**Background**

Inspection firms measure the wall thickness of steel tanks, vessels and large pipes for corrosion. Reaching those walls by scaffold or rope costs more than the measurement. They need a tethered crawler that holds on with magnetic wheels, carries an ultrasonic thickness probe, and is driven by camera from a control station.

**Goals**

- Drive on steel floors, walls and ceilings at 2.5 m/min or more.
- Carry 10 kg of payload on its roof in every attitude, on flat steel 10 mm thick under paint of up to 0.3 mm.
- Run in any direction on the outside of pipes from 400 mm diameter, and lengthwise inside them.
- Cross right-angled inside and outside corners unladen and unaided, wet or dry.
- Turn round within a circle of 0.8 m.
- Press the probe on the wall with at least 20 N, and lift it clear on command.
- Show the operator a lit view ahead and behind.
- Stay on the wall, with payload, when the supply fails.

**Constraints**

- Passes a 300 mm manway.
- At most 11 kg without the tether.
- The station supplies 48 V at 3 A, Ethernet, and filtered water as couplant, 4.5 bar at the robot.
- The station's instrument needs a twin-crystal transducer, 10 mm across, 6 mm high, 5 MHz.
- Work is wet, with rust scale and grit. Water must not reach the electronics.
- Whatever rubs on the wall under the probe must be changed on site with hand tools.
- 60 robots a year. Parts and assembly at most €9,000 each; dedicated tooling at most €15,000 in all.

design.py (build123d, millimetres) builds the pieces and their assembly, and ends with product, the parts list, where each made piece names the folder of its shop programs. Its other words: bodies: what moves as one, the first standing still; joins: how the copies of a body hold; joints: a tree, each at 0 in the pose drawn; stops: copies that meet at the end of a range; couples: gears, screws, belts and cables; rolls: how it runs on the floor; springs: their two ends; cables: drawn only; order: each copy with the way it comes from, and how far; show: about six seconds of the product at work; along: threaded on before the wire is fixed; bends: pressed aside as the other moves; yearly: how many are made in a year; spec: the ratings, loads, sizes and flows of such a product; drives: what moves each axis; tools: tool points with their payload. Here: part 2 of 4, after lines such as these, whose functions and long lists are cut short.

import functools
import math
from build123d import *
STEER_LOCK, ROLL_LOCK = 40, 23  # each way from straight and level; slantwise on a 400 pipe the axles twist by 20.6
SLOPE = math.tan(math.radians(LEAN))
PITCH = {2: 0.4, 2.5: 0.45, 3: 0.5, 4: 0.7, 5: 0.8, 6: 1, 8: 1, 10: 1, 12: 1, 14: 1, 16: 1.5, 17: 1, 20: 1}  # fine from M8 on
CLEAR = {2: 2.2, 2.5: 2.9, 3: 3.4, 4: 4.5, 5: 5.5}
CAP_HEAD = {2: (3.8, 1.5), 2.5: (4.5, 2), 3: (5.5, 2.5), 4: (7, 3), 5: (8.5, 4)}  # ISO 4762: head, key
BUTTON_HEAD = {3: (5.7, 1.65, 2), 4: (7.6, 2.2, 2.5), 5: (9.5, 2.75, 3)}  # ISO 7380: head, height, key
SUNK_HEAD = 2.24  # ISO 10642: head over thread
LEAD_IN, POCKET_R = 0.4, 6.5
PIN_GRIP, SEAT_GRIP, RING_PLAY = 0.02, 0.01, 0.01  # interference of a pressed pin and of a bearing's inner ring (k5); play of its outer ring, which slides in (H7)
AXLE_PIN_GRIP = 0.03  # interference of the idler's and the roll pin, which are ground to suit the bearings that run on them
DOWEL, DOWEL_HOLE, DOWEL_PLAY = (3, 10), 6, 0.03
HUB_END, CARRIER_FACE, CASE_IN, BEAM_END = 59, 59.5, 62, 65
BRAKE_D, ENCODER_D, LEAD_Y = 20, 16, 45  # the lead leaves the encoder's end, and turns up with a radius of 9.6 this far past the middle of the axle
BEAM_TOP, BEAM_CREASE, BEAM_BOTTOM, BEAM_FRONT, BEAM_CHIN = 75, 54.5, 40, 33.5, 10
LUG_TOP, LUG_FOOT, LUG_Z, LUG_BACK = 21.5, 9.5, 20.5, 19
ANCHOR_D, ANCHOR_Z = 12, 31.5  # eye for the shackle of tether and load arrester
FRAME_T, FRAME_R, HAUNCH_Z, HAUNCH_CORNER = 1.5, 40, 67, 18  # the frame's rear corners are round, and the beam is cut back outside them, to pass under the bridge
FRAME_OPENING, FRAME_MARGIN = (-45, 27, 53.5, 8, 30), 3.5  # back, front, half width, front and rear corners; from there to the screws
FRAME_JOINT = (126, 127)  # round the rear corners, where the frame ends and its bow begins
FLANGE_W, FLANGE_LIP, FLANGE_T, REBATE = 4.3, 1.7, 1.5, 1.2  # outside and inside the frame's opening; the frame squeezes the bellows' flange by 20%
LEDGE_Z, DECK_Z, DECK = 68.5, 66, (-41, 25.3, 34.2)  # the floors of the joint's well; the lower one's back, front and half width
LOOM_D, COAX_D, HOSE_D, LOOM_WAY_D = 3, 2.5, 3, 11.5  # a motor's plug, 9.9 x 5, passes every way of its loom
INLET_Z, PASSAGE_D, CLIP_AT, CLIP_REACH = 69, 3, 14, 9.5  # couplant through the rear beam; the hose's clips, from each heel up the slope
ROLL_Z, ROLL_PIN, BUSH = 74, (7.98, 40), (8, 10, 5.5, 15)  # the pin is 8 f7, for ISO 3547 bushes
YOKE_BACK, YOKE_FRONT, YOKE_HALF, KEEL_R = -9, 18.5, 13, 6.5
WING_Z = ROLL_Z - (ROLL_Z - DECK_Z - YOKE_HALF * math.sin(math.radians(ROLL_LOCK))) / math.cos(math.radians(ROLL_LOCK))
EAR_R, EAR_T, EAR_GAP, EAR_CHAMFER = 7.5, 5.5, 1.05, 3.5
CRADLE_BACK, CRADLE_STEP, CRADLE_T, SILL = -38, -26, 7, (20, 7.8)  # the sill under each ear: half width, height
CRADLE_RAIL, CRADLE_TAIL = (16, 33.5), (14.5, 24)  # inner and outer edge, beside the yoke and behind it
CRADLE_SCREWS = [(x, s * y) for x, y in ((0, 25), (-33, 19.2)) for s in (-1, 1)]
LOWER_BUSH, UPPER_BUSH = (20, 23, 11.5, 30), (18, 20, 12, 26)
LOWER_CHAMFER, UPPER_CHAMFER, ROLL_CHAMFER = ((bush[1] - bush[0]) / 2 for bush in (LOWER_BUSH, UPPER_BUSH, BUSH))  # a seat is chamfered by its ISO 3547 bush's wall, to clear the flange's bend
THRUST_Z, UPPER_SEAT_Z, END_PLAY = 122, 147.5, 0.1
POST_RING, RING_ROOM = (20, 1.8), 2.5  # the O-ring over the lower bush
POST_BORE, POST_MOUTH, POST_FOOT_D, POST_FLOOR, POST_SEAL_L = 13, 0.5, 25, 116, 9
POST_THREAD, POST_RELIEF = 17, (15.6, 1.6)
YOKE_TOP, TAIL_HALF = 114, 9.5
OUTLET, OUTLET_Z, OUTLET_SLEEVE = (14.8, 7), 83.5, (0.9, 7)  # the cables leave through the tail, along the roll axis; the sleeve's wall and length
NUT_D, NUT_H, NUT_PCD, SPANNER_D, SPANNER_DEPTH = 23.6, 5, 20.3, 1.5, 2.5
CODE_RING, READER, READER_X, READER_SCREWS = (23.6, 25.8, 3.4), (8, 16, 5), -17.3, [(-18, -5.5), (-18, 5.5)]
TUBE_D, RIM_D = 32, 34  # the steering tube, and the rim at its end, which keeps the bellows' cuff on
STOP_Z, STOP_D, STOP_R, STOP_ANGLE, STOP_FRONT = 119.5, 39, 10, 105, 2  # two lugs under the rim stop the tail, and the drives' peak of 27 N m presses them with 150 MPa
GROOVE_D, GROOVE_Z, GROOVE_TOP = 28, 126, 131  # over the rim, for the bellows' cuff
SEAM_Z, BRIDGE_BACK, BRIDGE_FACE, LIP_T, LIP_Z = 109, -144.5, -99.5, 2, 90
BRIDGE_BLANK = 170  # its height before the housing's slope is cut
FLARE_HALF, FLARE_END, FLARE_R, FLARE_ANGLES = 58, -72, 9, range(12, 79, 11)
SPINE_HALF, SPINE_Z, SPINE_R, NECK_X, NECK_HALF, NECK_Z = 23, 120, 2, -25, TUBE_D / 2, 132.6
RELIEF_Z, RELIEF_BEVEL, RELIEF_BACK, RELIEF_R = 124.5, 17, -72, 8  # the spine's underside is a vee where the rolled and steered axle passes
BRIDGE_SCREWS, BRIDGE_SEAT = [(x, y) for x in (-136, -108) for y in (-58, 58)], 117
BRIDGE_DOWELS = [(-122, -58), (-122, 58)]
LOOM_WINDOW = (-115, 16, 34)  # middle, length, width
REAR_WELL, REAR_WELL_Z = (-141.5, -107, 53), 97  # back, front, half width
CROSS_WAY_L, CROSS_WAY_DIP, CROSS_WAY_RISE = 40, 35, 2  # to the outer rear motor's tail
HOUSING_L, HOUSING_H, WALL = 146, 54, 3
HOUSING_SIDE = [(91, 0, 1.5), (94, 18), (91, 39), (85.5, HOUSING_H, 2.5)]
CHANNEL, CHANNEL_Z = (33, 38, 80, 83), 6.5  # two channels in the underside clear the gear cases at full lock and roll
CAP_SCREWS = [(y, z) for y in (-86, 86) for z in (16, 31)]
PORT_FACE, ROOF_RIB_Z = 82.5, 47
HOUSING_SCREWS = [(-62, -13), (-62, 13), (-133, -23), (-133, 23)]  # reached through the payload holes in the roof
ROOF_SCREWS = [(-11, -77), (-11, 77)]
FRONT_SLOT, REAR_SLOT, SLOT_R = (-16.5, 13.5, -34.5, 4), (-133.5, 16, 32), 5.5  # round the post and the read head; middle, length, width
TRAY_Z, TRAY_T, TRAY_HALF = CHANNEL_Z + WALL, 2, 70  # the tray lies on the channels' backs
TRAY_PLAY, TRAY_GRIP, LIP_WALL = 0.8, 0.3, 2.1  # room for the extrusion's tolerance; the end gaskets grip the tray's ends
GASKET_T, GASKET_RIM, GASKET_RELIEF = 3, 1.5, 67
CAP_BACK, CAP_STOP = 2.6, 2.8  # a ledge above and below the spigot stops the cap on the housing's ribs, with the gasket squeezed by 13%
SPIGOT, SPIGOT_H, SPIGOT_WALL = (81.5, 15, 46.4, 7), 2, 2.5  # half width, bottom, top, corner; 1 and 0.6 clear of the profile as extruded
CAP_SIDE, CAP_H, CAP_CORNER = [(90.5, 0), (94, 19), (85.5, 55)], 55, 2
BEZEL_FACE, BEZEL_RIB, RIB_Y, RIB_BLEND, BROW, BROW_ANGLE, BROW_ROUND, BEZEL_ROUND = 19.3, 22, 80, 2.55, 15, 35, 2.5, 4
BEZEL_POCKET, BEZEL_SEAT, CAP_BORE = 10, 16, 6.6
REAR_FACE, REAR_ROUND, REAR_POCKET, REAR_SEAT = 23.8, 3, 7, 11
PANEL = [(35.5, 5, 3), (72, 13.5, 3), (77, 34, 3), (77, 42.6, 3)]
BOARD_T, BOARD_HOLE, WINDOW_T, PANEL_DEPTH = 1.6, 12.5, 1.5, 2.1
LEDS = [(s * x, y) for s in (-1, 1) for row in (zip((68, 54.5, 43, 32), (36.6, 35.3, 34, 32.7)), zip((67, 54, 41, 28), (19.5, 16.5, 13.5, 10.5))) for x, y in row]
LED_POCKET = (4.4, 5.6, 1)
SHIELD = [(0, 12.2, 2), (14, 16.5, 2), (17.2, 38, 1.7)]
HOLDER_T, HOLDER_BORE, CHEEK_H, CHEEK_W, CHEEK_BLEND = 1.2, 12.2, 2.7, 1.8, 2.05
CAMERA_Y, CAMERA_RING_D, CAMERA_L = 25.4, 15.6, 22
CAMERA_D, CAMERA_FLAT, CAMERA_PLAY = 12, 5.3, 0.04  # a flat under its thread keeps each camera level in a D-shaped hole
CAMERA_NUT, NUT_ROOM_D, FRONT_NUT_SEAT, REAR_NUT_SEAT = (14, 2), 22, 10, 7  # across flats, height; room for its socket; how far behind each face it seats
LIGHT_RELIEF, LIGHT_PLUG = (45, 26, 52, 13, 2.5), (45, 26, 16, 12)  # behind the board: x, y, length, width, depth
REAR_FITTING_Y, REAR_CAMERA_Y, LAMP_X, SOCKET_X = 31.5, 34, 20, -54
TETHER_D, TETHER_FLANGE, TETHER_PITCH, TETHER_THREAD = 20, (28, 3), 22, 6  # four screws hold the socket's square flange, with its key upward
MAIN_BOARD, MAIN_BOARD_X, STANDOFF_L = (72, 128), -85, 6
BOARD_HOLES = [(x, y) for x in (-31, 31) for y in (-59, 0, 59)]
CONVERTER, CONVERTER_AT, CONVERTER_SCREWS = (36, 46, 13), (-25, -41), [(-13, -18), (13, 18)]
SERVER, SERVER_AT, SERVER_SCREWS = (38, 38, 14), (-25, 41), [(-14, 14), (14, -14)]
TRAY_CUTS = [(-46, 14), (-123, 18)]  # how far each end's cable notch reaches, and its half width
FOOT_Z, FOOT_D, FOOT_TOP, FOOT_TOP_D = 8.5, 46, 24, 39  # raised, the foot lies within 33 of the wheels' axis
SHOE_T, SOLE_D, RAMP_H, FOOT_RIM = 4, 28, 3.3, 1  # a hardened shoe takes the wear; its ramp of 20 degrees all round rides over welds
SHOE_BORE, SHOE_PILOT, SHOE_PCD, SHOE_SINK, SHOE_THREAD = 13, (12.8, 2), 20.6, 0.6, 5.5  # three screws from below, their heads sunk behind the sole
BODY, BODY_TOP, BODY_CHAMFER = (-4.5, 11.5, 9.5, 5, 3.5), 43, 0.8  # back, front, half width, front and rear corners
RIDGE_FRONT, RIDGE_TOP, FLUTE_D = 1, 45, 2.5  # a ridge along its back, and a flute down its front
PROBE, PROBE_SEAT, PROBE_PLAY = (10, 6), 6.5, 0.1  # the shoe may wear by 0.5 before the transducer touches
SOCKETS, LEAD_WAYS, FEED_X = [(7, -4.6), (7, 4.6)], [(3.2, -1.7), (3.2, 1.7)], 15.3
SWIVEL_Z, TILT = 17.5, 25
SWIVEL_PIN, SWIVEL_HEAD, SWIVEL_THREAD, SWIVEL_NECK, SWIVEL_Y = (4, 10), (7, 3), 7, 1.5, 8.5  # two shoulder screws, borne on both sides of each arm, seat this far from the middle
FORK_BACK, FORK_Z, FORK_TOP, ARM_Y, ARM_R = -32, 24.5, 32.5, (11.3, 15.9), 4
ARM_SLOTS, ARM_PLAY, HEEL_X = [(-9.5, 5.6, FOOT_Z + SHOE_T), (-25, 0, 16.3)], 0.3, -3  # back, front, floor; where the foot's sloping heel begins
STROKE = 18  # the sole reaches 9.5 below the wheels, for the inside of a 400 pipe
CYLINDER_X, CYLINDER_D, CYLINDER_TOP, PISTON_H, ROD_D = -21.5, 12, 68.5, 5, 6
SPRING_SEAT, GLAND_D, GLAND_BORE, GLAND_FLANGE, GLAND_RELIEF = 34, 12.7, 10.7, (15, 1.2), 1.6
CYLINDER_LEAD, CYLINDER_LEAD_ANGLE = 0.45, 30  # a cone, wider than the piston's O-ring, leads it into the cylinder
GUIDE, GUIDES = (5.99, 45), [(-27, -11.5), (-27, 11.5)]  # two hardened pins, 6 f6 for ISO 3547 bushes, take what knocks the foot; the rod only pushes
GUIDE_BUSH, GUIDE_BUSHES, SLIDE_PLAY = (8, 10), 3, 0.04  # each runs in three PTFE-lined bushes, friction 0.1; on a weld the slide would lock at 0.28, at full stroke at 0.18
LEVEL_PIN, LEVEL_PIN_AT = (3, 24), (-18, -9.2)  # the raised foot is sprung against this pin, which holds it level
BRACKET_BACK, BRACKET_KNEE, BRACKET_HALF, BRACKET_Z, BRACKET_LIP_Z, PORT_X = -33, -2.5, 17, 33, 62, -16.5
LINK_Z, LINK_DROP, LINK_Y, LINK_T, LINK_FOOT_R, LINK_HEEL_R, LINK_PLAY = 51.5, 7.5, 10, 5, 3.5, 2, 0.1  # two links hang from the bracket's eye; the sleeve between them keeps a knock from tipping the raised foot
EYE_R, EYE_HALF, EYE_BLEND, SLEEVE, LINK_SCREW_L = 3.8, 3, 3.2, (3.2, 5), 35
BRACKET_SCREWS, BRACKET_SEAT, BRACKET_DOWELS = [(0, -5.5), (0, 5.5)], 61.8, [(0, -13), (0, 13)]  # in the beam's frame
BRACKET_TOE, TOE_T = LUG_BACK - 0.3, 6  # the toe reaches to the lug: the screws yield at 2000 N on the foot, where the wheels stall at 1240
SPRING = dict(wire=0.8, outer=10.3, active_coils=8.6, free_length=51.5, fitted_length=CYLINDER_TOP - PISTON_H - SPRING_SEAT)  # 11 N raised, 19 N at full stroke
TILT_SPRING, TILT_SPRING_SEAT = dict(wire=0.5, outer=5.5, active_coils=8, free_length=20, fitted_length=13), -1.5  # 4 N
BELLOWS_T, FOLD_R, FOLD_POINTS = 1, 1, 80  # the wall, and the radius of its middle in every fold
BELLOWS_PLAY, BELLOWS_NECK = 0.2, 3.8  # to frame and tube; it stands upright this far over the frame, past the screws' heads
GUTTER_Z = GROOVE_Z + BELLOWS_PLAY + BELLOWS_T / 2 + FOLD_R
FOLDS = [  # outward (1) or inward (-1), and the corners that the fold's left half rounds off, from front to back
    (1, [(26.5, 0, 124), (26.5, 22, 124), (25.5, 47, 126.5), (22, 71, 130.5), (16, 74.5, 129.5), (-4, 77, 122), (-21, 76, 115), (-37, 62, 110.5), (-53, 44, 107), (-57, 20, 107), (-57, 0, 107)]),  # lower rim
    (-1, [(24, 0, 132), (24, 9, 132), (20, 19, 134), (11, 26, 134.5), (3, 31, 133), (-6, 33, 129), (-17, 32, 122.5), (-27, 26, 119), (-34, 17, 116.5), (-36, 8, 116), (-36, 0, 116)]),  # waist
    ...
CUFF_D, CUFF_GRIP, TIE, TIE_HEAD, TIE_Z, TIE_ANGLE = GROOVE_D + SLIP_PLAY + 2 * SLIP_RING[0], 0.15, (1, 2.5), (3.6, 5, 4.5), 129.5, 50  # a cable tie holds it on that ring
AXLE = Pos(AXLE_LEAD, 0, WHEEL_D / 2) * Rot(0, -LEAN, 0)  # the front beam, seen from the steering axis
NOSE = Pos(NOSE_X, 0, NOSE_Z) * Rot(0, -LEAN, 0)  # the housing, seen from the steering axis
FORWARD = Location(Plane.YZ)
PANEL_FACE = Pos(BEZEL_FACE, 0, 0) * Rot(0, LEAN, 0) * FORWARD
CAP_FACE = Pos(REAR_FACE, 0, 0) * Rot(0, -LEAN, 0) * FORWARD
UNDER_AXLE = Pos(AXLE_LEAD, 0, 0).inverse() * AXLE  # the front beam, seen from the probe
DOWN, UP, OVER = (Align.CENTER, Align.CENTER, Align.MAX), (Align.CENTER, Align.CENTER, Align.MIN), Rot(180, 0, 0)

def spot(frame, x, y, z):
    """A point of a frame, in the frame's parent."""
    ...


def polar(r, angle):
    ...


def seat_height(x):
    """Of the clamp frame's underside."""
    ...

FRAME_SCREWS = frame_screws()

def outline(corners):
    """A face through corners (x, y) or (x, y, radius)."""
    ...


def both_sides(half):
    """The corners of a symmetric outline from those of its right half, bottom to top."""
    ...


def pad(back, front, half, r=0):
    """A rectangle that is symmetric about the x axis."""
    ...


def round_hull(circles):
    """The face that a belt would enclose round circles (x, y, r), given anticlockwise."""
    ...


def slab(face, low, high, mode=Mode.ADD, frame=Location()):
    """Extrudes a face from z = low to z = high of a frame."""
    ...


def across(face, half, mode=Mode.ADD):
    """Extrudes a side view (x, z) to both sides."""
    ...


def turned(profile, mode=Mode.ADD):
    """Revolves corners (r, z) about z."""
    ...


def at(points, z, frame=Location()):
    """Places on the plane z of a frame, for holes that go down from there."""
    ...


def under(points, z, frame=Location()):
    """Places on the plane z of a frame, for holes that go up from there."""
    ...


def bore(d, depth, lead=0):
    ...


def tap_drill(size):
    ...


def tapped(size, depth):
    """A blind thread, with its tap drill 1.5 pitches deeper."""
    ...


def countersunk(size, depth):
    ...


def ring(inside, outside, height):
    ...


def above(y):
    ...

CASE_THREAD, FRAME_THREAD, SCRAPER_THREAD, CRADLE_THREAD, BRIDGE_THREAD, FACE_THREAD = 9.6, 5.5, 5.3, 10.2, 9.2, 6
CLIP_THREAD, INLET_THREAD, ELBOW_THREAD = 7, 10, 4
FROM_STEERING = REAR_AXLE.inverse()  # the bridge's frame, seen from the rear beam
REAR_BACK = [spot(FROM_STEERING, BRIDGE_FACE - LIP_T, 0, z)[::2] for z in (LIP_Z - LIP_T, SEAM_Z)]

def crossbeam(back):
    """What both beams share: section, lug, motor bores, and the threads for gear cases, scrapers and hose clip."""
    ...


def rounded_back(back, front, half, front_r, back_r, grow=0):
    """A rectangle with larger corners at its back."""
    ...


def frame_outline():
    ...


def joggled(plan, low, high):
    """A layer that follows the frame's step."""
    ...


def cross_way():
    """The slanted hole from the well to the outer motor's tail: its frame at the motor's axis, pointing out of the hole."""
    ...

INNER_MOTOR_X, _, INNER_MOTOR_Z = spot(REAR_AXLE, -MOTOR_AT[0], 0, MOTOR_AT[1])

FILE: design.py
def make_rear_beam():
    x, z = REAR_BACK[1]
    with BuildPart() as beam:
        add(crossbeam([*REAR_BACK, (x + (z - BEAM_TOP) / SLOPE, BEAM_TOP)]))
        slab(pad(*REAR_WELL, POCKET_R), REAR_WELL_Z, SEAM_Z + 1, Mode.SUBTRACT, FROM_STEERING)
        with at([(INNER_MOTOR_X, LEAD_Y)], REAR_WELL_Z, FROM_STEERING):
            bore(LOOM_WAY_D, REAR_WELL_Z - INNER_MOTOR_Z)
        with under([(0, 0)], 0, cross_way()):
            bore(LOOM_WAY_D, CROSS_WAY_L)
        with at([(0, INLET_Z)], BEAM_FRONT, FORWARD):  # the couplant passes over one motor and down between the two
            tapped(8, INLET_THREAD)
            bore(PASSAGE_D, BEAM_FRONT + 2)
        with under([(0, 0)], BEAM_BOTTOM):
            tapped(3, ELBOW_THREAD)
            bore(tap_drill(3), INLET_Z - BEAM_BOTTOM)
        with at(BRIDGE_SCREWS, SEAM_Z, FROM_STEERING):
            tapped(4, BRIDGE_THREAD)
        with at(BRIDGE_DOWELS, SEAM_Z, FROM_STEERING):
            bore(DOWEL[0] - PIN_GRIP, DOWEL_HOLE)
        with at([(0, ANCHOR_Z)], BEAM_FRONT, FORWARD):
            bore(ANCHOR_D, BEAM_FRONT - LUG_BACK)
    return beam.part


def frame_plan():
    with BuildSketch() as plan:
        add(frame_outline())
        add(rounded_back(*FRAME_OPENING), mode=Mode.SUBTRACT)
        with Locations(*[screw[:2] for screw in FRAME_SCREWS]):
            Circle(CLEAR[3] / 2, mode=Mode.SUBTRACT)
    return plan.sketch


def behind_joint(angle):
    """All that lies behind this angle of the frame's two rear corners."""
    back, _, half, _, r = FRAME_OPENING
    x, y = polar(2 * r, angle)
    return Rot(0, 0, -90) * outline(both_sides([(half - r + y, 2 * back), (half - r + y, back + r + x), (half - r, back + r)]))


def make_clamp_frame():
    """In the front beam's frame: a U whose arms step down."""
    return joggled(frame_plan() - behind_joint(FRAME_JOINT[0]), 0, FRAME_T)


def make_clamp_bow():
    """Closes the frame at the rear."""
    with BuildPart() as bow:
        slab(frame_plan() & behind_joint(FRAME_JOINT[1]), 0, FRAME_T)
    return bow.part


# ---- Steering and roll joint ----
EARS = [(YOKE_BACK - EAR_GAP - EAR_T, YOKE_BACK - EAR_GAP), (YOKE_FRONT + EAR_GAP, YOKE_FRONT + EAR_GAP + EAR_T)]
TUBE_Z, RING_Z = THRUST_Z + (LOWER_BUSH[1] - LOWER_BUSH[0]) / 2, THRUST_Z + LOWER_BUSH[2]
NUT_Z = UPPER_SEAT_Z + (UPPER_BUSH[1] - UPPER_BUSH[0]) / 2 + END_PLAY
POST_TOP = NUT_Z + NUT_H


def ear_outline():
    top, (half, height) = ROLL_Z + EAR_R, SILL
    return outline(both_sides([(half, DECK_Z), (half, DECK_Z + height), (EAR_R, DECK_Z + height), (EAR_R, top - EAR_CHAMFER), (EAR_R - EAR_CHAMFER, top)]))


def make_roll_cradle():
    """In the front beam's frame: two rails, and two ears that carry the roll pin's bushes."""
    with BuildPart() as cradle:
        narrow, wide = CRADLE_TAIL[1], CRADLE_RAIL[1]
        plan = both_sides([(narrow, CRADLE_BACK, 2), (narrow, CRADLE_STEP, 2.6), (wide, CRADLE_STEP, 2), (wide, EARS[1][1], POCKET_R)])
        slab(Rot(0, 0, -90) * outline(plan), DECK_Z, DECK_Z + CRADLE_T)
        for back, front in EARS:
            slab(ear_outline(), back, front, frame=FORWARD)
        for opening in ((CRADLE_BACK - 10, EARS[0][0], CRADLE_TAIL[0]), (EARS[0][1], EARS[1][0], CRADLE_RAIL[0])):
            slab(pad(*opening, 2.6), DECK_Z, DECK_Z + CRADLE_T, Mode.SUBTRACT)
        with at([(0, ROLL_Z)], EARS[0][1], FORWARD):
            bore(BUSH[1], EAR_T, ROLL_CHAMFER)
        with under([(0, ROLL_Z)], EARS[1][0], FORWARD):
            bore(BUSH[1], EAR_T, ROLL_CHAMFER)
        with at(CRADLE_SCREWS, DECK_Z + CRADLE_T):
            bore(CLEAR[4], CRADLE_T)
    return cradle.part


def post_profile():
    """From the top down: thread, the nut's shoulder, the upper journal, a lead-in for the O-ring, the lower journal."""
    r, (upper, lower), step = POST_THREAD / 2, (bush[0] / 2 - 0.015 for bush in (UPPER_BUSH, LOWER_BUSH)), RING_Z + RING_ROOM - END_PLAY
    return [(r - 0.6, POST_TOP), (r, POST_TOP - 0.6), (r, NUT_Z), (upper, NUT_Z), (upper, step), (lower - LEAD_IN, step), (lower, step - 0.6), (lower, THRUST_Z)]


def yoke_section():
    """The head as seen along the roll axis: a keel round the pin, and wings that stop on the beam's deck."""
    with BuildSketch() as section:
        add(outline(both_sides([(YOKE_HALF, WING_Z), (YOKE_HALF, 100)])))
        with Locations((0, ROLL_Z)):
            Circle(KEEL_R)
        fillet([v for v in section.vertices() if abs(v.Y - WING_Z) < 0.01 and abs(v.X) < KEEL_R], 6.2)
    return section.sketch


def yoke_collar():
    """The post's foot, which bears on the lower bush's flange, with the tail that meets the steering stops."""
    with BuildSketch() as collar:
        Circle(POST_FOOT_D / 2)
        add(pad(-25, 0, TAIL_HALF))
        fillet([v for v in collar.vertices() if -POST_FOOT_D / 2 < v.X < -1 and abs(v.Y) > 1], 5.2)
    return collar.sketch


OUTLET_FACE = AXLE * FORWARD * Pos(0, OUTLET_Z, YOKE_BACK)
OUTLET_L = 18


def outlet_outline(grow=0):
    with BuildSketch() as outlet:
        SlotOverall(OUTLET[0] + 2 * grow, OUTLET[1] + 2 * grow)
    return outlet.sketch


def make_steering_yoke():
    """z from the floor, about the steering axis."""
    with BuildPart() as yoke:
        slab(pad(-25, 25, 25), 95, YOKE_TOP)
        slab(yoke_collar(), YOKE_TOP, THRUST_Z)
        slab(yoke_section(), YOKE_BACK, YOKE_FRONT + 5, Mode.INTERSECT, AXLE * FORWARD)
        turned([(0, POST_TOP), *post_profile(), (0, THRUST_Z)])
        add(Pos(0, 0, NUT_Z) * ring(POST_RELIEF[0], POST_THREAD, POST_RELIEF[1]), mode=Mode.SUBTRACT)
        slab(outline(both_sides([(20, 60), (20, ROLL_Z + EAR_R + 1.2)])), YOKE_FRONT, YOKE_FRONT + 20, Mode.SUBTRACT, AXLE * FORWARD)
        with at([(0, ROLL_Z)], YOKE_FRONT, AXLE * FORWARD):
            bore(ROLL_PIN[0] - AXLE_PIN_GRIP, YOKE_FRONT - YOKE_BACK)
        with at([(0, 0)], POST_TOP):
            bore(POST_BORE, POST_TOP - POST_FLOOR, POST_MOUTH)
        slab(outlet_outline(), 0, OUTLET_L, Mode.SUBTRACT, OUTLET_FACE)
    return yoke.part


NUT_R, NUT_HOLES = NUT_D / 2 - 0.02, [polar(NUT_PCD / 2, a) for a in (90, 270)]


def make_steering_nut():
    """Drawn tight on the post's shoulder with a pin spanner, it hangs the axle on the upper bush's flange and carries the code ring."""
    with BuildPart() as nut:
        add(ring(POST_THREAD, 2 * NUT_R, NUT_H))
        with at(NUT_HOLES, NUT_H):
            bore(SPANNER_D, SPANNER_DEPTH)
    return nut.part


# ---- Bridge ----
def flare_section(angle):
    """The neck's section where it has turned by this angle from the bridge's face."""
    first, here, last = (math.radians(a) for a in (FLARE_ANGLES[0], angle, FLARE_ANGLES[-1]))
    along = (math.cos(first) - math.cos(here)) / (math.cos(first) - math.cos(last))
    narrow = (math.sin(here) - math.sin(first)) / (math.sin(last) - math.sin(first))
    half, low = FLARE_HALF + (SPINE_HALF - FLARE_HALF) * narrow, LIP_Z + 1 + (SPINE_Z - LIP_Z - 1) * narrow
    return spine_section(BRIDGE_FACE + (FLARE_END - BRIDGE_FACE) * along, half, low, FLARE_R + (SPINE_R - FLARE_R) * along)


def spine_section(x, half, low, r):
    return Plane.YZ.offset(x) * outline(both_sides([(half, low, r), (half, BRIDGE_BLANK + 5)]))


def relief_outline():
    """The side view of the vee's keel, which runs out into the flare at 60 degrees."""
    x, z = polar(20, 60)
    return Plane.XZ * outline([(RELIEF_BACK - x, RELIEF_Z - z), (NECK_X, RELIEF_Z - z), (NECK_X, RELIEF_Z), (RELIEF_BACK, RELIEF_Z, RELIEF_R)])


def neck_outline():
    with BuildSketch() as plan:
        add(pad(NECK_X, 0, NECK_HALF))
        Circle(TUBE_D / 2)
    return plan.sketch


def rim_outline():
    """Round, with an ear over each stop."""
    rim, (left, right) = (0, 0, RIM_D / 2), ((*polar(STOP_D / 2 - STOP_R, side * STOP_ANGLE), STOP_R) for side in (1, -1))
    return round_hull([rim, left, rim, right])


def tail_room():
    """What the yoke's tail sweeps from lock to lock."""
    with BuildSketch() as room:
        for turn in (-STEER_LOCK, 0, STEER_LOCK):
            add(Rot(0, 0, turn) * pad(-25, 0, TAIL_HALF))
    return room.sketch


def stop_outlines():
    """Under the rim's ears, outside the lower bush's flange."""
    with BuildSketch() as stops:
        add(rim_outline())
        add(pad(-STOP_D, STOP_FRONT, STOP_D), mode=Mode.INTERSECT)
        add(tail_room(), mode=Mode.SUBTRACT)
        Circle((LOWER_BUSH[3] + FLANGE_PLAY) / 2, mode=Mode.SUBTRACT)
    return stops.sketch


def centred(middle, length, width, r):
    return pad(middle - length / 2, middle + length / 2, width / 2, r)


READER_THREAD, HOUSING_THREAD, FLANGE_PLAY = 3.8, 8, 0.4


def reader_pocket():
    return pad(READER_X - READER[0] / 2 - 2, -6, READER[1] / 2 + 0.5, 2.6)


def make_bridge():
    """z from the floor, x from the steering axis."""
    with BuildPart() as bridge:
        lip = BRIDGE_FACE - LIP_T
        across(outline([(BRIDGE_BACK, SEAM_Z), (lip, SEAM_Z), (lip, LIP_Z), (BRIDGE_FACE, LIP_Z), (BRIDGE_FACE, BRIDGE_BLANK), (BRIDGE_BACK, BRIDGE_BLANK)]), BEAM_END)
        loft([flare_section(angle) for angle in FLARE_ANGLES])
        loft([flare_section(FLARE_ANGLES[-1]), spine_section(NECK_X, NECK_HALF, NECK_Z, 0.2)], ruled=True)
        for bevel in (RELIEF_BEVEL, 180 - RELIEF_BEVEL):
            extrude(relief_outline(), SPINE_HALF + 7, dir=(0, *polar(1, bevel)), mode=Mode.SUBTRACT)
        slab(neck_outline(), NECK_Z, BRIDGE_BLANK)
        slab(neck_outline() & rim_outline(), GROOVE_TOP, NECK_Z)
        with at([(0, 0)], GROOVE_Z):
            Cylinder(GROOVE_D / 2, GROOVE_TOP - GROOVE_Z, align=UP)
        slab(rim_outline(), TUBE_Z, GROOVE_Z)
        slab(stop_outlines(), STOP_Z, TUBE_Z)
        slab(pad(-200, 50, 100), 0, 80, Mode.SUBTRACT, NOSE)
        with under([(0, 0)], TUBE_Z):
            bore(LOWER_BUSH[1], RING_Z + RING_ROOM - TUBE_Z, LOWER_CHAMFER)
        with at([(0, 0)], UPPER_SEAT_Z):
            bore(UPPER_BUSH[1], UPPER_SEAT_Z - TUBE_Z, UPPER_CHAMFER)
        with at([(0, 0)], BRIDGE_BLANK):
            bore(UPPER_BUSH[3] + FLANGE_PLAY, BRIDGE_BLANK - UPPER_SEAT_Z)
        slab(reader_pocket(), UPPER_SEAT_Z, BRIDGE_BLANK, Mode.SUBTRACT)
        with at(READER_SCREWS, UPPER_SEAT_Z):
            tapped(2, READER_THREAD)
        slab(centred(*LOOM_WINDOW, POCKET_R), SEAM_Z, BRIDGE_BLANK, Mode.SUBTRACT)
        with at(BRIDGE_SCREWS, BRIDGE_BLANK):
            bore(8, BRIDGE_BLANK - BRIDGE_SEAT)
            bore(CLEAR[4], BRIDGE_BLANK - SEAM_Z)
        with under(BRIDGE_DOWELS, SEAM_Z):
            bore(DOWEL[0] + DOWEL_PLAY, DOWEL_HOLE)
        with at(HOUSING_SCREWS, 0, NOSE):
            tapped(5, HOUSING_THREAD)
    return bridge.part


# ---- Bellows ----
def fold_line(half):
    """Points all round a fold, anticlockwise: its corners and their mirror images, cut off twice."""
    points = [Vector(p) for p in (*half, *((x, -y, z) for x, y, z in half[-2:0:-1]))]
    while len(points) < FOLD_POINTS:
        points = [a + (b - a) * share for a, b in zip(points, points[1:] + points[:1]) for share in (0.25, 0.75)]
    return points


def foot_line(grow, lift):
    """The same number of points round the frame's opening, over its underside."""
    edge = rounded_back(*FRAME_OPENING, grow).outer_wire()
    start = edge.param_at_point((FRAME_OPENING[1] + grow, 0, 0))
    step = math.copysign(1 / FOLD_POINTS, (edge % start).Y)
    return [Vector(spot(AXLE, p.X, p.Y, seat_height(p.X) + lift)) for p in (edge @ ((start + (k + 1.5) * step) % 1) for k in range(FOLD_POINTS))]


def cuff_line(r, z):
    return [Vector(p.X, p.Y).normalized() * r + Vector(0, 0, z) for p in fold_line(FOLDS[-1][1])]


@functools.cache
def bellows_wall():
    """The middle of the wall, from foot to cuff. It runs like a belt round the folds: for each, rows of points, each with its outward normal."""
    neck, cuff = -BELLOWS_PLAY - BELLOWS_T / 2, (CUFF_D + BELLOWS_T) / 2
    folds = [(0, foot_line(neck, FLANGE_T / 2 - REBATE)), (-1, foot_line(neck + FOLD_R, FRAME_T + BELLOWS_NECK)), *((side, fold_line(half)) for side, half in FOLDS)]
    folds += [(-1, cuff_line(cuff + FOLD_R, GUTTER_Z)), (0, cuff_line(cuff, GROOVE_TOP - BELLOWS_PLAY))]

    def normal(run, edge, step):
        run -= edge * run.dot(edge)
        lean = FOLD_R * step / run.length
        return (edge.cross(run) * math.sqrt(1 - lean**2) + run * lean).normalized()

    wall = []
    for k, (side, line) in enumerate(folds):
        arcs = []
        for n, centre in enumerate(line):
            edge = (line[(n + 1) % FOLD_POINTS] - line[n - 1]).normalized()
            normals = [normal(b[n] - a[n], edge, low - high) for (low, a), (high, b) in zip(folds[max(k - 1, 0) : k + 1], folds[max(k, 1) : k + 2])]
            if side:
                turn = (side * normals[0].get_signed_angle(normals[1], -edge) + 60) % 360 - 60
                normals = [normals[0].rotate(Axis((0, 0, 0), edge), -side * turn * share / 4) for share in range(5)]
            arcs.append([(centre + outward * side * FOLD_R, outward) for outward in normals])
        wall.append(list(zip(*arcs)))
    return wall


def bellows_side(side):
    """The outside (1) or the inside (-1) of the wall: for each fold, rows of points."""
    return [[[point + outward * side * BELLOWS_T / 2 for point, outward in row] for row in fold] for fold in bellows_wall()]


def folded(folds):
    """A body whose faces curve round each fold and run straight on to the next. It ends where it began, or in two flat faces."""
    wires = [[Wire([Edge.make_spline(row, periodic=True, parameters=list(range(FOLD_POINTS + 1)))]) for row in fold] for fold in folds]
    strips = [fold for fold in wires if len(fold) > 1] + [[a[-1], b[0]] for a, b in zip(wires, wires[1:])]
    ends = [] if folds[0] is folds[-1] else [Face(wires[0][0]), Face(wires[-1][-1])]
    return Solid(Shell([*ends, *(Shell.make_loft(strip, ruled=len(strip) == 2).face() for strip in strips)])).fix()


def bellows_flange():
    """Notched round the frame's screws."""
    with BuildSketch() as plan:
        add(rounded_back(*FRAME_OPENING, FLANGE_W))
        add(rounded_back(*FRAME_OPENING, -FLANGE_LIP), mode=Mode.SUBTRACT)
        with Locations(*[screw[:2] for screw in FRAME_SCREWS]):
            Circle(CLEAR[3] / 2, mode=Mode.SUBTRACT)
    return AXLE * joggled(plan.sketch, -REBATE, FLANGE_T - REBATE)


def make_bellows():
    """Shuts the joint: the frame clamps its flange, a tie its cuff, and its two folds take the roll."""
    outside, inside = bellows_side(1), bellows_side(-1)
    with BuildPart() as bellows:
        add(folded([*outside, *(fold[::-1] for fold in inside[::-1]), outside[0]]))
        add(bellows_flange())
    return bellows.part


# ---- Housing ----
def housing_outline():
    floor = [(y, z, 1.5) for y, z in zip(CHANNEL, (0, CHANNEL_Z, CHANNEL_Z, 0))]
    return outline(both_sides([*floor, *HOUSING_SIDE]))


def housing_room():
    """Inside the profile: the floor with its lips over the tray, screw ports at the sides, ribs under the roof."""
    rail, lip, top, roof = TRAY_HALF + TRAY_PLAY, TRAY_HALF - 4, TRAY_Z + TRAY_T + TRAY_PLAY, HOUSING_H - WALL
    half = [(CHANNEL[0] - 1.5, WALL, 1), (CHANNEL[1] - 1.5, TRAY_Z, 2), (rail, TRAY_Z), (rail, top), (lip, top, 0.5), (lip, top + LIP_WALL, 0.5), (rail + 2.5, top + LIP_WALL, 1), (rail + 2.5, TRAY_Z, 1)]
    half += [(CHANNEL[2] + 2, TRAY_Z, 2), (CHANNEL[3] + 2, WALL, 1)]
    half += [(88.4, WALL, 1), (89.8, 11.5, 1), (PORT_FACE, 12.5, 2), (PORT_FACE, 19.5, 2), (90.5, 20.5, 1), (89.7, 26.5, 1), (PORT_FACE, 27.5, 2), (PORT_FACE, 34.5, 2), (88.4, 35.5, 1), (88, 38.3), (84.9, ROOF_RIB_Z, 1)]
    half += [(ROOF_SCREWS[1][1] - 4, ROOF_RIB_Z, 1), (ROOF_SCREWS[1][1] - 4, roof, 1)]
    outer, inner = HOUSING_SCREWS[3][1] + 5.5, HOUSING_SCREWS[1][1] - 5.5
    half += [(outer, roof, 1), (outer, ROOF_RIB_Z, 1), (inner, ROOF_RIB_Z, 1), (inner, roof, 1)]
    return outline(both_sides(half))


CAP_THREAD = 10


def floor_slots():
    """The bridge's face runs right round both, and is closed with flange sealant."""
    post, r, reader, half = FRONT_SLOT
    return round_hull([(post, 0, r), (reader, half, SLOT_R), (reader, -half, SLOT_R)]), centred(*REAR_SLOT, SLOT_R)


def make_housing():
    with BuildPart() as housing:
        slab(housing_outline(), -HOUSING_L, 0, frame=FORWARD)
        slab(housing_room(), -HOUSING_L, 0, Mode.SUBTRACT, FORWARD)
        with at(CAP_SCREWS, 0, FORWARD):
            tapped(3, CAP_THREAD)
        with under(CAP_SCREWS, -HOUSING_L, FORWARD):
            tapped(3, CAP_THREAD)
        for slot in floor_slots():
            slab(slot, 0, WALL, Mode.SUBTRACT)
        with under(HOUSING_SCREWS, 0):
            bore(CLEAR[5], WALL)
        with at(HOUSING_SCREWS, HOUSING_H):
            bore(6, HOUSING_H - ROOF_RIB_Z)
        with at(ROOF_SCREWS, HOUSING_H):
            bore(3, HOUSING_H - ROOF_RIB_Z)
    return housing.part


def spigot_outline(grow=0, ledge=0):
    half, low, high, r = SPIGOT
    return outline(both_sides([(half + grow, low - grow - ledge, r + grow), (half + grow, high + grow + ledge, r + grow)]))


def make_end_gasket():
    """Its rim stands proud of the housing as a bumper, except over the bridge."""
    with BuildPart() as gasket:
        with BuildSketch():
            add(cap_outline())
            add(outline(both_sides([(100, 0), (100, CAP_H)])), mode=Mode.INTERSECT)
            offset(amount=GASKET_RIM)
            add(outline(both_sides([(GASKET_RELIEF + 6, -2 * GASKET_RIM), (GASKET_RELIEF, 0)])), mode=Mode.SUBTRACT)
            add(spigot_outline(0.2, CAP_STOP), mode=Mode.SUBTRACT)
            with Locations(*CAP_SCREWS):
                Circle(CLEAR[3] / 2, mode=Mode.SUBTRACT)
        extrude(amount=GASKET_T)
    return gasket.part


def cap_outline():
    """Both caps, with bowed sides, run on past top and bottom so that the rounding passes through."""
    side = Edge.make_three_point_arc(*CAP_SIDE)
    centre, r = side.arc_center, side.radius
    low, high = ((centre.X + math.sqrt(r**2 - (z - centre.Y) ** 2), z) for z in (-3, CAP_H + 3))
    right = Edge.make_three_point_arc(low, CAP_SIDE[1], high)
    return Face(Wire([right, Edge.make_line(high, (-high[0], high[1])), right.mirror(Plane.YZ), Edge.make_line((-low[0], low[1]), low)]))


def end_cap(front, rounding, pocket, seat):
    """A cap with the side view front, its spigot, pocket and four counterbores; x = 0 is the housing's end."""
    (low, _), _, (high, _) = CAP_SIDE
    trim = outline(both_sides([(low - 1, 0), (low + 9, 10), (high + 8 - CAP_CORNER, CAP_H - 8), (high - CAP_CORNER, CAP_H)]))
    with BuildPart() as cap:
        slab(cap_outline(), CAP_BACK, 40, frame=FORWARD)
        across(outline([(0, -5), *front, (0, front[-1][1])]), 100, Mode.INTERSECT)
        sides = [f for f in cap.faces().filter_by(GeomType.CYLINDER) if abs(f.center().Y) > RIB_Y]
        fillet([e for f in sides for e in f.edges() if e.center().X > CAP_BACK + 0.1 and -2.9 < e.center().Z < CAP_H + 2.9], rounding)
        slab(trim, 0, 40, Mode.INTERSECT, FORWARD)
        slab(spigot_outline(ledge=CAP_STOP), 0, CAP_BACK, frame=FORWARD)
        slab(spigot_outline(), -SPIGOT_H, 0, frame=FORWARD)
        slab(spigot_outline(-SPIGOT_WALL), -SPIGOT_H, pocket, Mode.SUBTRACT, FORWARD)
        with at(CAP_SCREWS, 40, FORWARD):
            bore(CAP_BORE, 40 - seat)
            bore(CLEAR[3], 40 - CAP_BACK)
    return cap.part


def panel_outline(grow=0):
    with BuildSketch() as panel:
        add(outline(both_sides(PANEL)))
        if grow:
            offset(amount=grow)
    return panel.sketch


def shield_outline(grow=0):
    with BuildSketch() as shield:
        add(outline(both_sides(SHIELD)))
        if grow:
            offset(amount=grow)
    return shield.sketch

def camera_outline():
    """The D-shaped hole."""
    with BuildSketch() as hole:
        Circle(CAMERA_D / 2 + CAMERA_PLAY)
        add(above(-CAMERA_FLAT - CAMERA_PLAY), mode=Mode.INTERSECT)
    return hole.sketch


def camera_seat(frame, nut_seat):
    """Through a cap, and from behind the room for the nut."""
    slab(camera_outline(), -nut_seat, 0, Mode.SUBTRACT, frame)
    with at([(0, 0)], -nut_seat, frame):
        bore(NUT_ROOM_D, 25)


CAMERA_FACES = [PANEL_FACE * Pos(0, CAMERA_Y), CAP_FACE * Pos(0, REAR_CAMERA_Y)]


def make_bezel():
    brow = math.tan(math.radians(BROW_ANGLE))
    peak = (CAP_H + (BROW - BEZEL_RIB) * brow) / (1 + SLOPE * brow)
    front = [(BEZEL_RIB - 5 * SLOPE, -5), (BEZEL_RIB + peak * SLOPE, peak, BEZEL_ROUND + 1), (BROW - 5 / brow, CAP_H + 5)]
    with BuildPart() as bezel:
        add(end_cap(front, BEZEL_ROUND, BEZEL_POCKET, BEZEL_SEAT))
        slab(outline(both_sides([(RIB_Y, 0, RIB_BLEND), (RIB_Y, 10)])), -70, 10, Mode.SUBTRACT, PANEL_FACE * Rot(90, 0, 0))
        fillet(bezel.edges().sort_by_distance(spot(PANEL_FACE, 0, PANEL[-1][1], 0))[0], BROW_ROUND)
        slab(panel_outline(), -PANEL_DEPTH, 0, Mode.SUBTRACT, PANEL_FACE)
        x, y, length, width, depth = LIGHT_RELIEF
        for side in (-1, 1):
            slab(Pos(side * x, y) * centred(0, length, width, 3), -PANEL_DEPTH - depth, -PANEL_DEPTH, Mode.SUBTRACT, PANEL_FACE)
        slab(Pos(LIGHT_PLUG[:2]) * centred(0, *LIGHT_PLUG[2:], 3), -18, -PANEL_DEPTH, Mode.SUBTRACT, PANEL_FACE)
        camera_seat(CAMERA_FACES[0], FRONT_NUT_SEAT)
    return bezel.part


LAMP_HOLES, TETHER_FACE = [(s * LAMP_X, REAR_FITTING_Y) for s in (-1, 1)], CAP_FACE * Pos(SOCKET_X, REAR_FITTING_Y)
TETHER_SCREWS, TETHER_HOLE, REAR_WALL = [(x * TETHER_PITCH / 2, y * TETHER_PITCH / 2) for x in (-1, 1) for y in (-1, 1)], TETHER_D + 0.2, 13


def make_rear_cap():
    front = [(REAR_FACE + 5 * SLOPE, -5), (REAR_FACE - (CAP_H + 5) * SLOPE, CAP_H + 5)]
    with BuildPart() as cap:
        add(end_cap(front, REAR_ROUND, REAR_POCKET, REAR_SEAT))
        camera_seat(CAMERA_FACES[1], REAR_NUT_SEAT)
        with at(LAMP_HOLES, 0, CAP_FACE):
            bore(10, REAR_WALL)
        with at([(0, 0)], 0, TETHER_FACE):
            bore(TETHER_HOLE, REAR_WALL, 0.2)
        with at(TETHER_SCREWS, 0, TETHER_FACE):
            tapped(2.5, TETHER_THREAD)
    return cap.part


def make_light_board():
    with BuildPart() as board:
        slab(panel_outline(-0.3), 0, BOARD_T)
        with at([(0, CAMERA_Y)], BOARD_T):
            bore(BOARD_HOLE, BOARD_T)
    return board.part


def make_light_window():
    with BuildPart() as window:
        slab(panel_outline(-0.2), 0, WINDOW_T)
        slab(shield_outline(0.15), 0, WINDOW_T, Mode.SUBTRACT)
        with BuildSketch():
            with Locations(*LEDS):
                RectangleRounded(*LED_POCKET[:2], 0.8)
        extrude(amount=LED_POCKET[2], mode=Mode.SUBTRACT)
    return window.part


def make_camera_holder():
    """A shield with two cheeks that keep the lamps' light off the lens; the window's opening keeps it from turning."""
    (_, _, _), (low_x, low_y, _), (top_x, top_y, _) = SHIELD
    with BuildPart() as holder:
        slab(shield_outline(), 0, HOLDER_T + CHEEK_H)
        trough = [(30, 0), (30, low_y + 0.5), (low_x - CHEEK_W, low_y + 0.5), (top_x - CHEEK_W - 0.3, top_y - 2), (30, top_y - 2), (30, 50)]
        slab(outline(both_sides(trough)), HOLDER_T, HOLDER_T + CHEEK_H, Mode.SUBTRACT)
        roots = holder.edges().filter_by_position(Axis.Z, HOLDER_T, HOLDER_T).filter_by(lambda edge: edge.length > top_y / 2 and abs(edge.center().X) > 1)
        fillet(roots, CHEEK_BLEND)
        with at([(0, CAMERA_Y)], HOLDER_T):
            bore(HOLDER_BORE, HOLDER_T)
    return holder.part


# ---- Tray and main board ----
TRAY_STANDOFFS = [(MAIN_BOARD_X + x, y) for x, y in BOARD_HOLES]
TRAY_SCREWS = [(a + x, b + y) for (a, b), screws in ((CONVERTER_AT, CONVERTER_SCREWS), (SERVER_AT, SERVER_SCREWS)) for x, y in screws]
BOARD_Z, STANDOFF_D = TRAY_Z + STANDOFF_L, 4.2


def make_tray():
    (front_x, front_half), (rear_x, rear_half) = TRAY_CUTS
    with BuildPart() as tray:
        slab(pad(-HOUSING_L - TRAY_GRIP, TRAY_GRIP, TRAY_HALF, 2), 0, TRAY_T)
        slab(pad(front_x, 10, front_half, 4), 0, TRAY_T, Mode.SUBTRACT)
        slab(pad(-HOUSING_L - 10, rear_x, rear_half, 4), 0, TRAY_T, Mode.SUBTRACT)
        with at(TRAY_STANDOFFS, TRAY_T):
            bore(STANDOFF_D, TRAY_T)
        with under(TRAY_SCREWS, 0):
            countersunk(3, TRAY_T)
    return tray.part


def make_main_board():
    with BuildPart() as board:
        slab(centred(0, *MAIN_BOARD, 2), 0, BOARD_T)
        with at(BOARD_HOLES, BOARD_T):
            bore(3.2, BOARD_T)
    return board.part


# ---- Thickness probe ----
SWIVEL, PORT = Pos(0, 0, SWIVEL_Z), Location(Plane.XZ)
HEEL = SWIVEL * Rot(0, -TILT, 0) * Pos(0, 0, FORK_Z - SWIVEL_Z)  # nose down, the foot's heel stops under the fork
FORK_FRONT = (BODY[0] - (FORK_TOP - SWIVEL_Z) * math.sin(math.radians(TILT))) / math.cos(math.radians(TILT))  # nose up, its back stops on the fork's edge
FORK_MIDDLE, TILT_SPRING_X = (FORK_Z + FORK_TOP) / 2, TILT_SPRING_SEAT - TILT_SPRING["fitted_length"]
LEVEL_PIN_Z = HEEL.position.Z + (LEVEL_PIN_AT[0] + 0.4 * LEVEL_PIN[0] - HEEL.position.X) * math.tan(math.radians(TILT))
PISTON_Z, PISTON_GROOVE, PISTON_BOSS = CYLINDER_TOP - PISTON_H, (9.4, 1, 2), (5, 0.5)  # the groove's root, start and width
GLAND_TOP, GLAND_NOSE, GLAND_SEAT = PISTON_Z - STROKE, 3, BRACKET_Z + GLAND_FLANGE[1]  # the gland seats on its flange, and its nose stops the piston
GLAND_THREAD, ROD_THREAD, BRACKET_THREAD = GLAND_TOP - GLAND_SEAT - 1.5 * PITCH[14], 6.5, 9.5
SOCKET_D, SOCKET_L, LEAD_WAY_D, VENT_D = 5, 7, 2.5, 2
HOLDER_Z, SHOE_SCREWS = FOOT_Z + SHOE_T, [polar(SHOE_PCD / 2, a) for a in (60, 180, 300)]
FEED_W, FEED_Z = 3.2, HOLDER_Z + 0.8  # a groove over the shoe leads the couplant from the nozzle to the transducer
NOZZLE_D, NOZZLE_Z = 0.5, FEED_Z + 2  # passes 0.27 l/min at 4.5 bar, and so keeps the pressure over the piston
SPRING_POCKET_D, SWIVEL_SEAT_D, ROD_SCREW_SEAT = TILT_SPRING["outer"] + 0.5, SWIVEL_HEAD[0] + 0.5, FORK_Z + 3.2
SWIVEL_SEAT_Y = SWIVEL_Y + SWIVEL_PIN[1] - 0.1  # clear of the screw's head
ROD_HOLE_D, ROD_HOLE_Z = 2, FORK_TOP + 10  # a tommy bar in this hole holds the rod for its screw


def foot_profile():
    """From the shoe's pilot up."""
    r, (pilot, height) = FOOT_D / 2, SHOE_PILOT
    return [(pilot / 2, HOLDER_Z - height), (pilot / 2, HOLDER_Z), (r, HOLDER_Z), (r, HOLDER_Z + FOOT_RIM), (FOOT_TOP_D / 2, FOOT_TOP)]


def feed_groove():
    return pad(0, FEED_X + FEED_W / 2, FEED_W / 2, FEED_W / 2 - 0.05)


def arm_slot(back, front, side):
    middle, half = sum(ARM_Y) / 2, (ARM_Y[1] - ARM_Y[0]) / 2 + ARM_PLAY
    return Pos(0, side * middle) * pad(back, front, half, half - 0.05)


def lead_ways():
    """From the transducer's back up to each socket: start and end."""
    return [(Vector(*low, FOOT_Z + PROBE_SEAT), Vector(*high, BODY_TOP - SOCKET_L)) for low, high in zip(LEAD_WAYS, SOCKETS)]


SWIVEL_FACES = [SWIVEL * Rot(turn, 0, 0) for turn in (90, -90)]


def make_probe_holder():
    """The foot, with the transducer in its middle."""
    with BuildPart() as holder:
        turned([(0, foot_profile()[0][1]), *foot_profile(), (0, FOOT_TOP)])
        slab(pad(-FOOT_D, HEEL_X, FOOT_D), 0, FOOT_TOP, Mode.SUBTRACT, HEEL)
        slab(rounded_back(*BODY), FOOT_TOP, BODY_TOP)
        chamfer(holder.edges().group_by(Axis.Z)[-1], BODY_CHAMFER)
        slab(rounded_back(*BODY) & pad(BODY[0], RIDGE_FRONT, BODY[2]), FOOT_TOP, RIDGE_TOP)
        with at([(BODY[1], 0)], BODY_TOP):
            bore(FLUTE_D, BODY_TOP - FOOT_TOP)
        for back, front, floor in ARM_SLOTS:
            for side in (-1, 1):
                slab(arm_slot(back, front, side), floor, FOOT_TOP, Mode.SUBTRACT)
        for face in SWIVEL_FACES:
            with at([(0, 0)], FOOT_D / 2, face):
                bore(SWIVEL_SEAT_D, FOOT_D / 2 - SWIVEL_SEAT_Y)
                bore(SWIVEL_PIN[0], FOOT_D / 2 - SWIVEL_Y)
                bore(3, FOOT_D / 2)
        with under([(0, FORK_MIDDLE)], BODY[0], FORWARD):
            bore(SPRING_POCKET_D, TILT_SPRING_SEAT - BODY[0])
        with at(SOCKETS, BODY_TOP):
            tapped(SOCKET_D, SOCKET_L)
        for low, high in lead_ways():
            with under([(0, 0)], -SOCKET_L, Location(Plane(low, z_dir=high - low))):
                bore(LEAD_WAY_D, (high - low).length + SOCKET_L)
        with at([(FEED_X, 0)], FOOT_TOP):
            tapped(3, ELBOW_THREAD)
            bore(tap_drill(3), FOOT_TOP - NOZZLE_Z)
            bore(NOZZLE_D, FOOT_TOP - FOOT_Z)
        with under([(0, 0)], FOOT_Z):
            bore(PROBE[0] + PROBE_PLAY, PROBE_SEAT)
        slab(feed_groove(), FOOT_Z, FEED_Z, Mode.SUBTRACT)
        with under(SHOE_SCREWS, HOLDER_Z):
            tapped(2.5, SHOE_THREAD)
    return holder.part


def shoe_profile():
    return [(SOLE_D / 2, FOOT_Z), (FOOT_D / 2, FOOT_Z + RAMP_H), (FOOT_D / 2, HOLDER_Z)]


SHOE_MOUTH = SUNK_HEAD * 2.5 + 2 * SHOE_SINK


def make_wear_shoe():
    """Changed from below, with the foot in place; the couplant stands in its bore, round the transducer."""
    with BuildPart() as shoe:
        turned([(SHOE_BORE / 2, FOOT_Z), *shoe_profile(), (SHOE_BORE / 2, HOLDER_Z)])
        with under(SHOE_SCREWS, FOOT_Z):
            bore(CLEAR[2.5], SHOE_T, (SHOE_MOUTH - CLEAR[2.5]) / 2)
    return shoe.part


def fork_outline():
    """The crosshead, and an arm that slants down at 45 degrees to the swivel."""
    reach, (x, z) = ARM_R * math.sqrt(2) + SWIVEL_Z, polar(ARM_R, 45)
    with BuildSketch() as side:
        add(outline([(FORK_BACK, FORK_Z), (2 * SWIVEL_Z - reach - FORK_Z, FORK_Z, 5.2), (-x, SWIVEL_Z - z), (x, SWIVEL_Z + z), (reach - FORK_TOP, FORK_TOP), (FORK_BACK, FORK_TOP)]))
        with Locations((0, SWIVEL_Z)):
            Circle(ARM_R)
    return side.sketch


def make_probe_fork():
    """Slides on its two pins, and carries the foot between its arms."""
    with BuildPart() as fork:
        across(fork_outline(), ARM_Y[1])
        slab(pad(FORK_FRONT, FOOT_D, ARM_Y[0]), FOOT_Z, FORK_TOP, Mode.SUBTRACT)
        slab(pad(FORK_BACK, FOOT_D, ARM_Y[0]), FOOT_Z, FORK_Z, Mode.SUBTRACT)
        with at([(0, 0)], ARM_Y[1], SWIVEL_FACES[0]):
            bore(SWIVEL_PIN[0] + DOWEL_PLAY, 2 * ARM_Y[1])
        with at(GUIDES, FORK_TOP):
            bore(GUIDE[0] - PIN_GRIP, FORK_TOP - FORK_Z)
        with at([LEVEL_PIN_AT], FORK_TOP):
            bore(LEVEL_PIN[0] + 0.5, FORK_TOP - FORK_Z)
        with under([(CYLINDER_X, 0)], FORK_Z):
            bore(6, ROD_SCREW_SEAT - FORK_Z)
            bore(CLEAR[3], FORK_TOP - FORK_Z)
        with at([(0, FORK_MIDDLE)], FORK_FRONT, FORWARD):
            bore(SPRING_POCKET_D, FORK_FRONT - TILT_SPRING_X)
    return fork.part


def piston_profile():
    """From the bottom up: rod, piston, and the boss that stops it, so that the couplant reaches its whole face."""
    r, rod, top = CYLINDER_D / 2 - 0.05, ROD_D / 2, CYLINDER_TOP - PISTON_BOSS[1]
    return [(rod, FORK_TOP), (rod, PISTON_Z), (r, PISTON_Z), (r, top - 0.3), (r - 0.3, top), (PISTON_BOSS[0] / 2, top), (PISTON_BOSS[0] / 2, CYLINDER_TOP)]


def make_probe_piston():
    root, start, width = PISTON_GROOVE
    with BuildPart() as piston:
        turned([(0, FORK_TOP), *piston_profile(), (0, CYLINDER_TOP)])
        add(Pos(0, 0, PISTON_Z + start) * ring(root, CYLINDER_D, width), mode=Mode.SUBTRACT)
        with under([(0, 0)], FORK_TOP):
            tapped(3, ROD_THREAD)
        with at([(0, ROD_HOLE_Z)], ROD_D, PORT):
            bore(ROD_HOLE_D, 2 * ROD_D)
    return piston.part


GLAND_HOLE, GLAND_HOLES = ROD_D + 0.4, [(0, -4.4), (0, 4.4)]


def gland_profile():
    """From the nose down: nose, thread, flange."""
    r, neck, flange = GLAND_D / 2, GLAND_TOP - GLAND_NOSE, GLAND_FLANGE[0] / 2
    return [(r, GLAND_TOP), (r, neck), (7, neck), (7, GLAND_SEAT), (flange, GLAND_SEAT), (flange, BRACKET_Z)]


def make_probe_gland():
    """The cup that seats the spring; its two spanner holes also vent the spring's room."""
    with BuildPart() as gland:
        turned([(0, GLAND_TOP), *gland_profile(), (0, BRACKET_Z)])
        add(Pos(0, 0, GLAND_SEAT) * ring(GLAND_D, GLAND_FLANGE[0], GLAND_RELIEF), mode=Mode.SUBTRACT)
        with at([(0, 0)], GLAND_TOP):
            bore(GLAND_BORE, GLAND_TOP - SPRING_SEAT)
            bore(GLAND_HOLE, GLAND_TOP - BRACKET_Z)
        with under(GLAND_HOLES, BRACKET_Z):
            bore(SPANNER_D, SPRING_SEAT - BRACKET_Z)
    return gland.part


def coil(spring):
    return ring(spring["outer"] - 2 * spring["wire"], spring["outer"], spring["fitted_length"])


def make_probe_spring():
    return coil(SPRING)


def make_tilt_spring():
    return coil(TILT_SPRING)


BRACKET_SIDES = [Pos(0, 0, CYLINDER_TOP) * Rot(turn, 0, 0) for turn in (90, -90)]
LEVEL_PIN_HOLE = LEVEL_PIN_Z + LEVEL_PIN[1] + 1 - BRACKET_Z
LINK_X = BODY[0] - LINK_PLAY - SLEEVE[1] / 2
LINK, LINK_HOLES = Pos(LINK_X, 0, LINK_Z) * PORT, [(0, 0), (0, -LINK_DROP)]


def make_probe_link():
    """Its back lies on the bracket's face."""
    r = LINK_X - FORK_FRONT
    with BuildPart() as link:
        slab(round_hull([(0, 0, r), (LINK_HEEL_R - r, -LINK_DROP, LINK_HEEL_R), (0, -LINK_DROP, LINK_FOOT_R)]), 0, LINK_T)
        with at(LINK_HOLES, LINK_T):
            bore(CLEAR[3], LINK_T)
    return link.part


def eye_outline():
    """In the links' frame; it blends into the bracket's face."""
    face, foot = FORK_FRONT - LINK_X, EYE_R + EYE_BLEND + 0.1
    with BuildSketch() as eye:
        add(Rot(0, 0, -90) * outline(both_sides([(foot, face - 1), (foot, face), (EYE_R, face, EYE_BLEND), (EYE_R, 0)])))
        Circle(EYE_R)
    return eye.sketch


def make_probe_bracket():
    """Cylinder and guides in one. Couplant over the piston pushes the foot onto the wall, and passes on to its nozzle."""
    with BuildPart() as bracket:
        toe = [spot(UNDER_AXLE, BRACKET_TOE, 0, z)[::2] for z in (BEAM_BOTTOM - TOE_T, BEAM_BOTTOM + 5)]
        across(outline([(BRACKET_BACK, BRACKET_Z), (FORK_FRONT, BRACKET_Z), (FORK_FRONT, BRACKET_LIP_Z, EYE_BLEND), (BRACKET_KNEE, BRACKET_LIP_Z), *toe, (BRACKET_BACK, 90)]), BRACKET_HALF)
        slab(pad(-40, 40, 20), BEAM_BOTTOM, 70, Mode.SUBTRACT, UNDER_AXLE)
        slab(eye_outline(), -EYE_HALF, EYE_HALF, frame=LINK)
        with at([(0, 0)], EYE_HALF, LINK):
            bore(CLEAR[3], 2 * EYE_HALF)
        with at(BRACKET_SCREWS, BEAM_BOTTOM, UNDER_AXLE):
            tapped(4, BRACKET_THREAD)
        with at(BRACKET_DOWELS, BEAM_BOTTOM, UNDER_AXLE):
            bore(DOWEL[0] + DOWEL_PLAY, DOWEL_HOLE)
        with under([(CYLINDER_X, 0)], BRACKET_Z):
            bore(CYLINDER_D, CYLINDER_TOP - BRACKET_Z)
            bore(GLAND_FLANGE[0] + 0.2, GLAND_FLANGE[1])
        with under([(CYLINDER_X, 0)], GLAND_SEAT):
            tapped(14, GLAND_THREAD)
        with under([(CYLINDER_X, 0)], GLAND_TOP):
            Cone(CYLINDER_D / 2, CYLINDER_D / 2 + CYLINDER_LEAD, CYLINDER_LEAD / math.tan(math.radians(CYLINDER_LEAD_ANGLE)), align=DOWN, mode=Mode.SUBTRACT)
        with under(GUIDES, BRACKET_Z):
            bore(GUIDE_BUSH[0], GUIDE[1], 0.15)
        with under([LEVEL_PIN_AT], BRACKET_Z):
            bore(LEVEL_PIN[0] - PIN_GRIP, LEVEL_PIN_HOLE)
        for side in BRACKET_SIDES:
            with at([(PORT_X, 0)], BRACKET_HALF, side):
                tapped(3, ELBOW_THREAD)
                bore(tap_drill(3), BRACKET_HALF)
            with at([(GUIDES[1][0], 0)], BRACKET_HALF, side):
                bore(VENT_D, BRACKET_HALF - GUIDES[1][1])
    return bracket.part


# ---- Bought parts ----
def hexagon(across_flats, low, high, mode=Mode.ADD):
    slab(outline([polar(across_flats / math.sqrt(3), 60 * k) for k in range(6)]), low, high, mode)


def shank(size, length):
    tip = 0.12 * size
    return [(0, -length), (size / 2 - tip, -length), (size / 2, tip - length)]


def make_cap_screw(size, length):
    head, key = CAP_HEAD[size]
    with BuildPart() as screw:
        turned([*shank(size, length), (size / 2, 0), (head / 2, 0), (head / 2, 0.9 * size), (head / 2 - 0.1 * size, size), (0, size)])
        hexagon(key, 0.45 * size, size, Mode.SUBTRACT)
    return screw.part


def make_button_screw(size, length):
    head, height, key = BUTTON_HEAD[size]
    with BuildPart() as screw:
        turned([*shank(size, length), (size / 2, 0), (head / 2, 0), (head / 2, 0.15 * height), (0.4 * head, 0.7 * height), (0.65 * key, height), (0, height)])
        hexagon(key, 0.35 * height, height, Mode.SUBTRACT)
    return screw.part


def make_sunk_screw(size, length):
    with BuildPart() as screw:
        turned([*shank(size, length), (size / 2, (1 - SUNK_HEAD) * size / 2), (SUNK_HEAD * size / 2, 0), (0, 0)])
        hexagon(0.63 * size, -0.44 * size, 0, Mode.SUBTRACT)
    return screw.part


def make_set_screw(size, length):
    with BuildPart() as screw:
        turned([*shank(size, length), (size / 2, 0), (0, 0)])
        hexagon(size / 2, -0.39 * length, 0, Mode.SUBTRACT)
    return screw.part


def make_dowel(d, length):
    with BuildPart() as pin:
        Cylinder(d / 2, length, align=UP)
        chamfer(pin.edges().filter_by(GeomType.CIRCLE), 0.1 * d)
    return pin.part


def make_shoulder_screw():
    """z = 0 at the shoulder's end; a neck parts it from the thread."""
    (d, length), (head, height) = SWIVEL_PIN, SWIVEL_HEAD
    with BuildPart() as screw:
        thread_end = [*shank(3, SWIVEL_THREAD), (1.5, -SWIVEL_NECK), (1.1, -SWIVEL_NECK), (1.1, 0)]
        turned([*thread_end, (d / 2, 0), (d / 2, length), (head / 2, length), (head / 2, length + height - 0.3), (head / 2 - 0.3, length + height), (0, length + height)])
        hexagon(2, length + height / 2, length + height, Mode.SUBTRACT)
    return screw.part


def make_lock_nut():
    """ISO 10511 M3."""
    with BuildPart() as nut:
        hexagon(5.5, 0, 2.4)
        turned([(0, 2.4), (2.6, 2.4), (2.6, 4, 0.4), (0, 4)])
        with under([(0, 0)], 0):
            bore(3, 4)
    return nut.part


def make_camera_nut():
    with BuildPart() as nut:
        hexagon(CAMERA_NUT[0], 0, CAMERA_NUT[1])
        with under([(0, 0)], 0):
            bore(CAMERA_D, CAMERA_NUT[1], 0.2)
    return nut.part
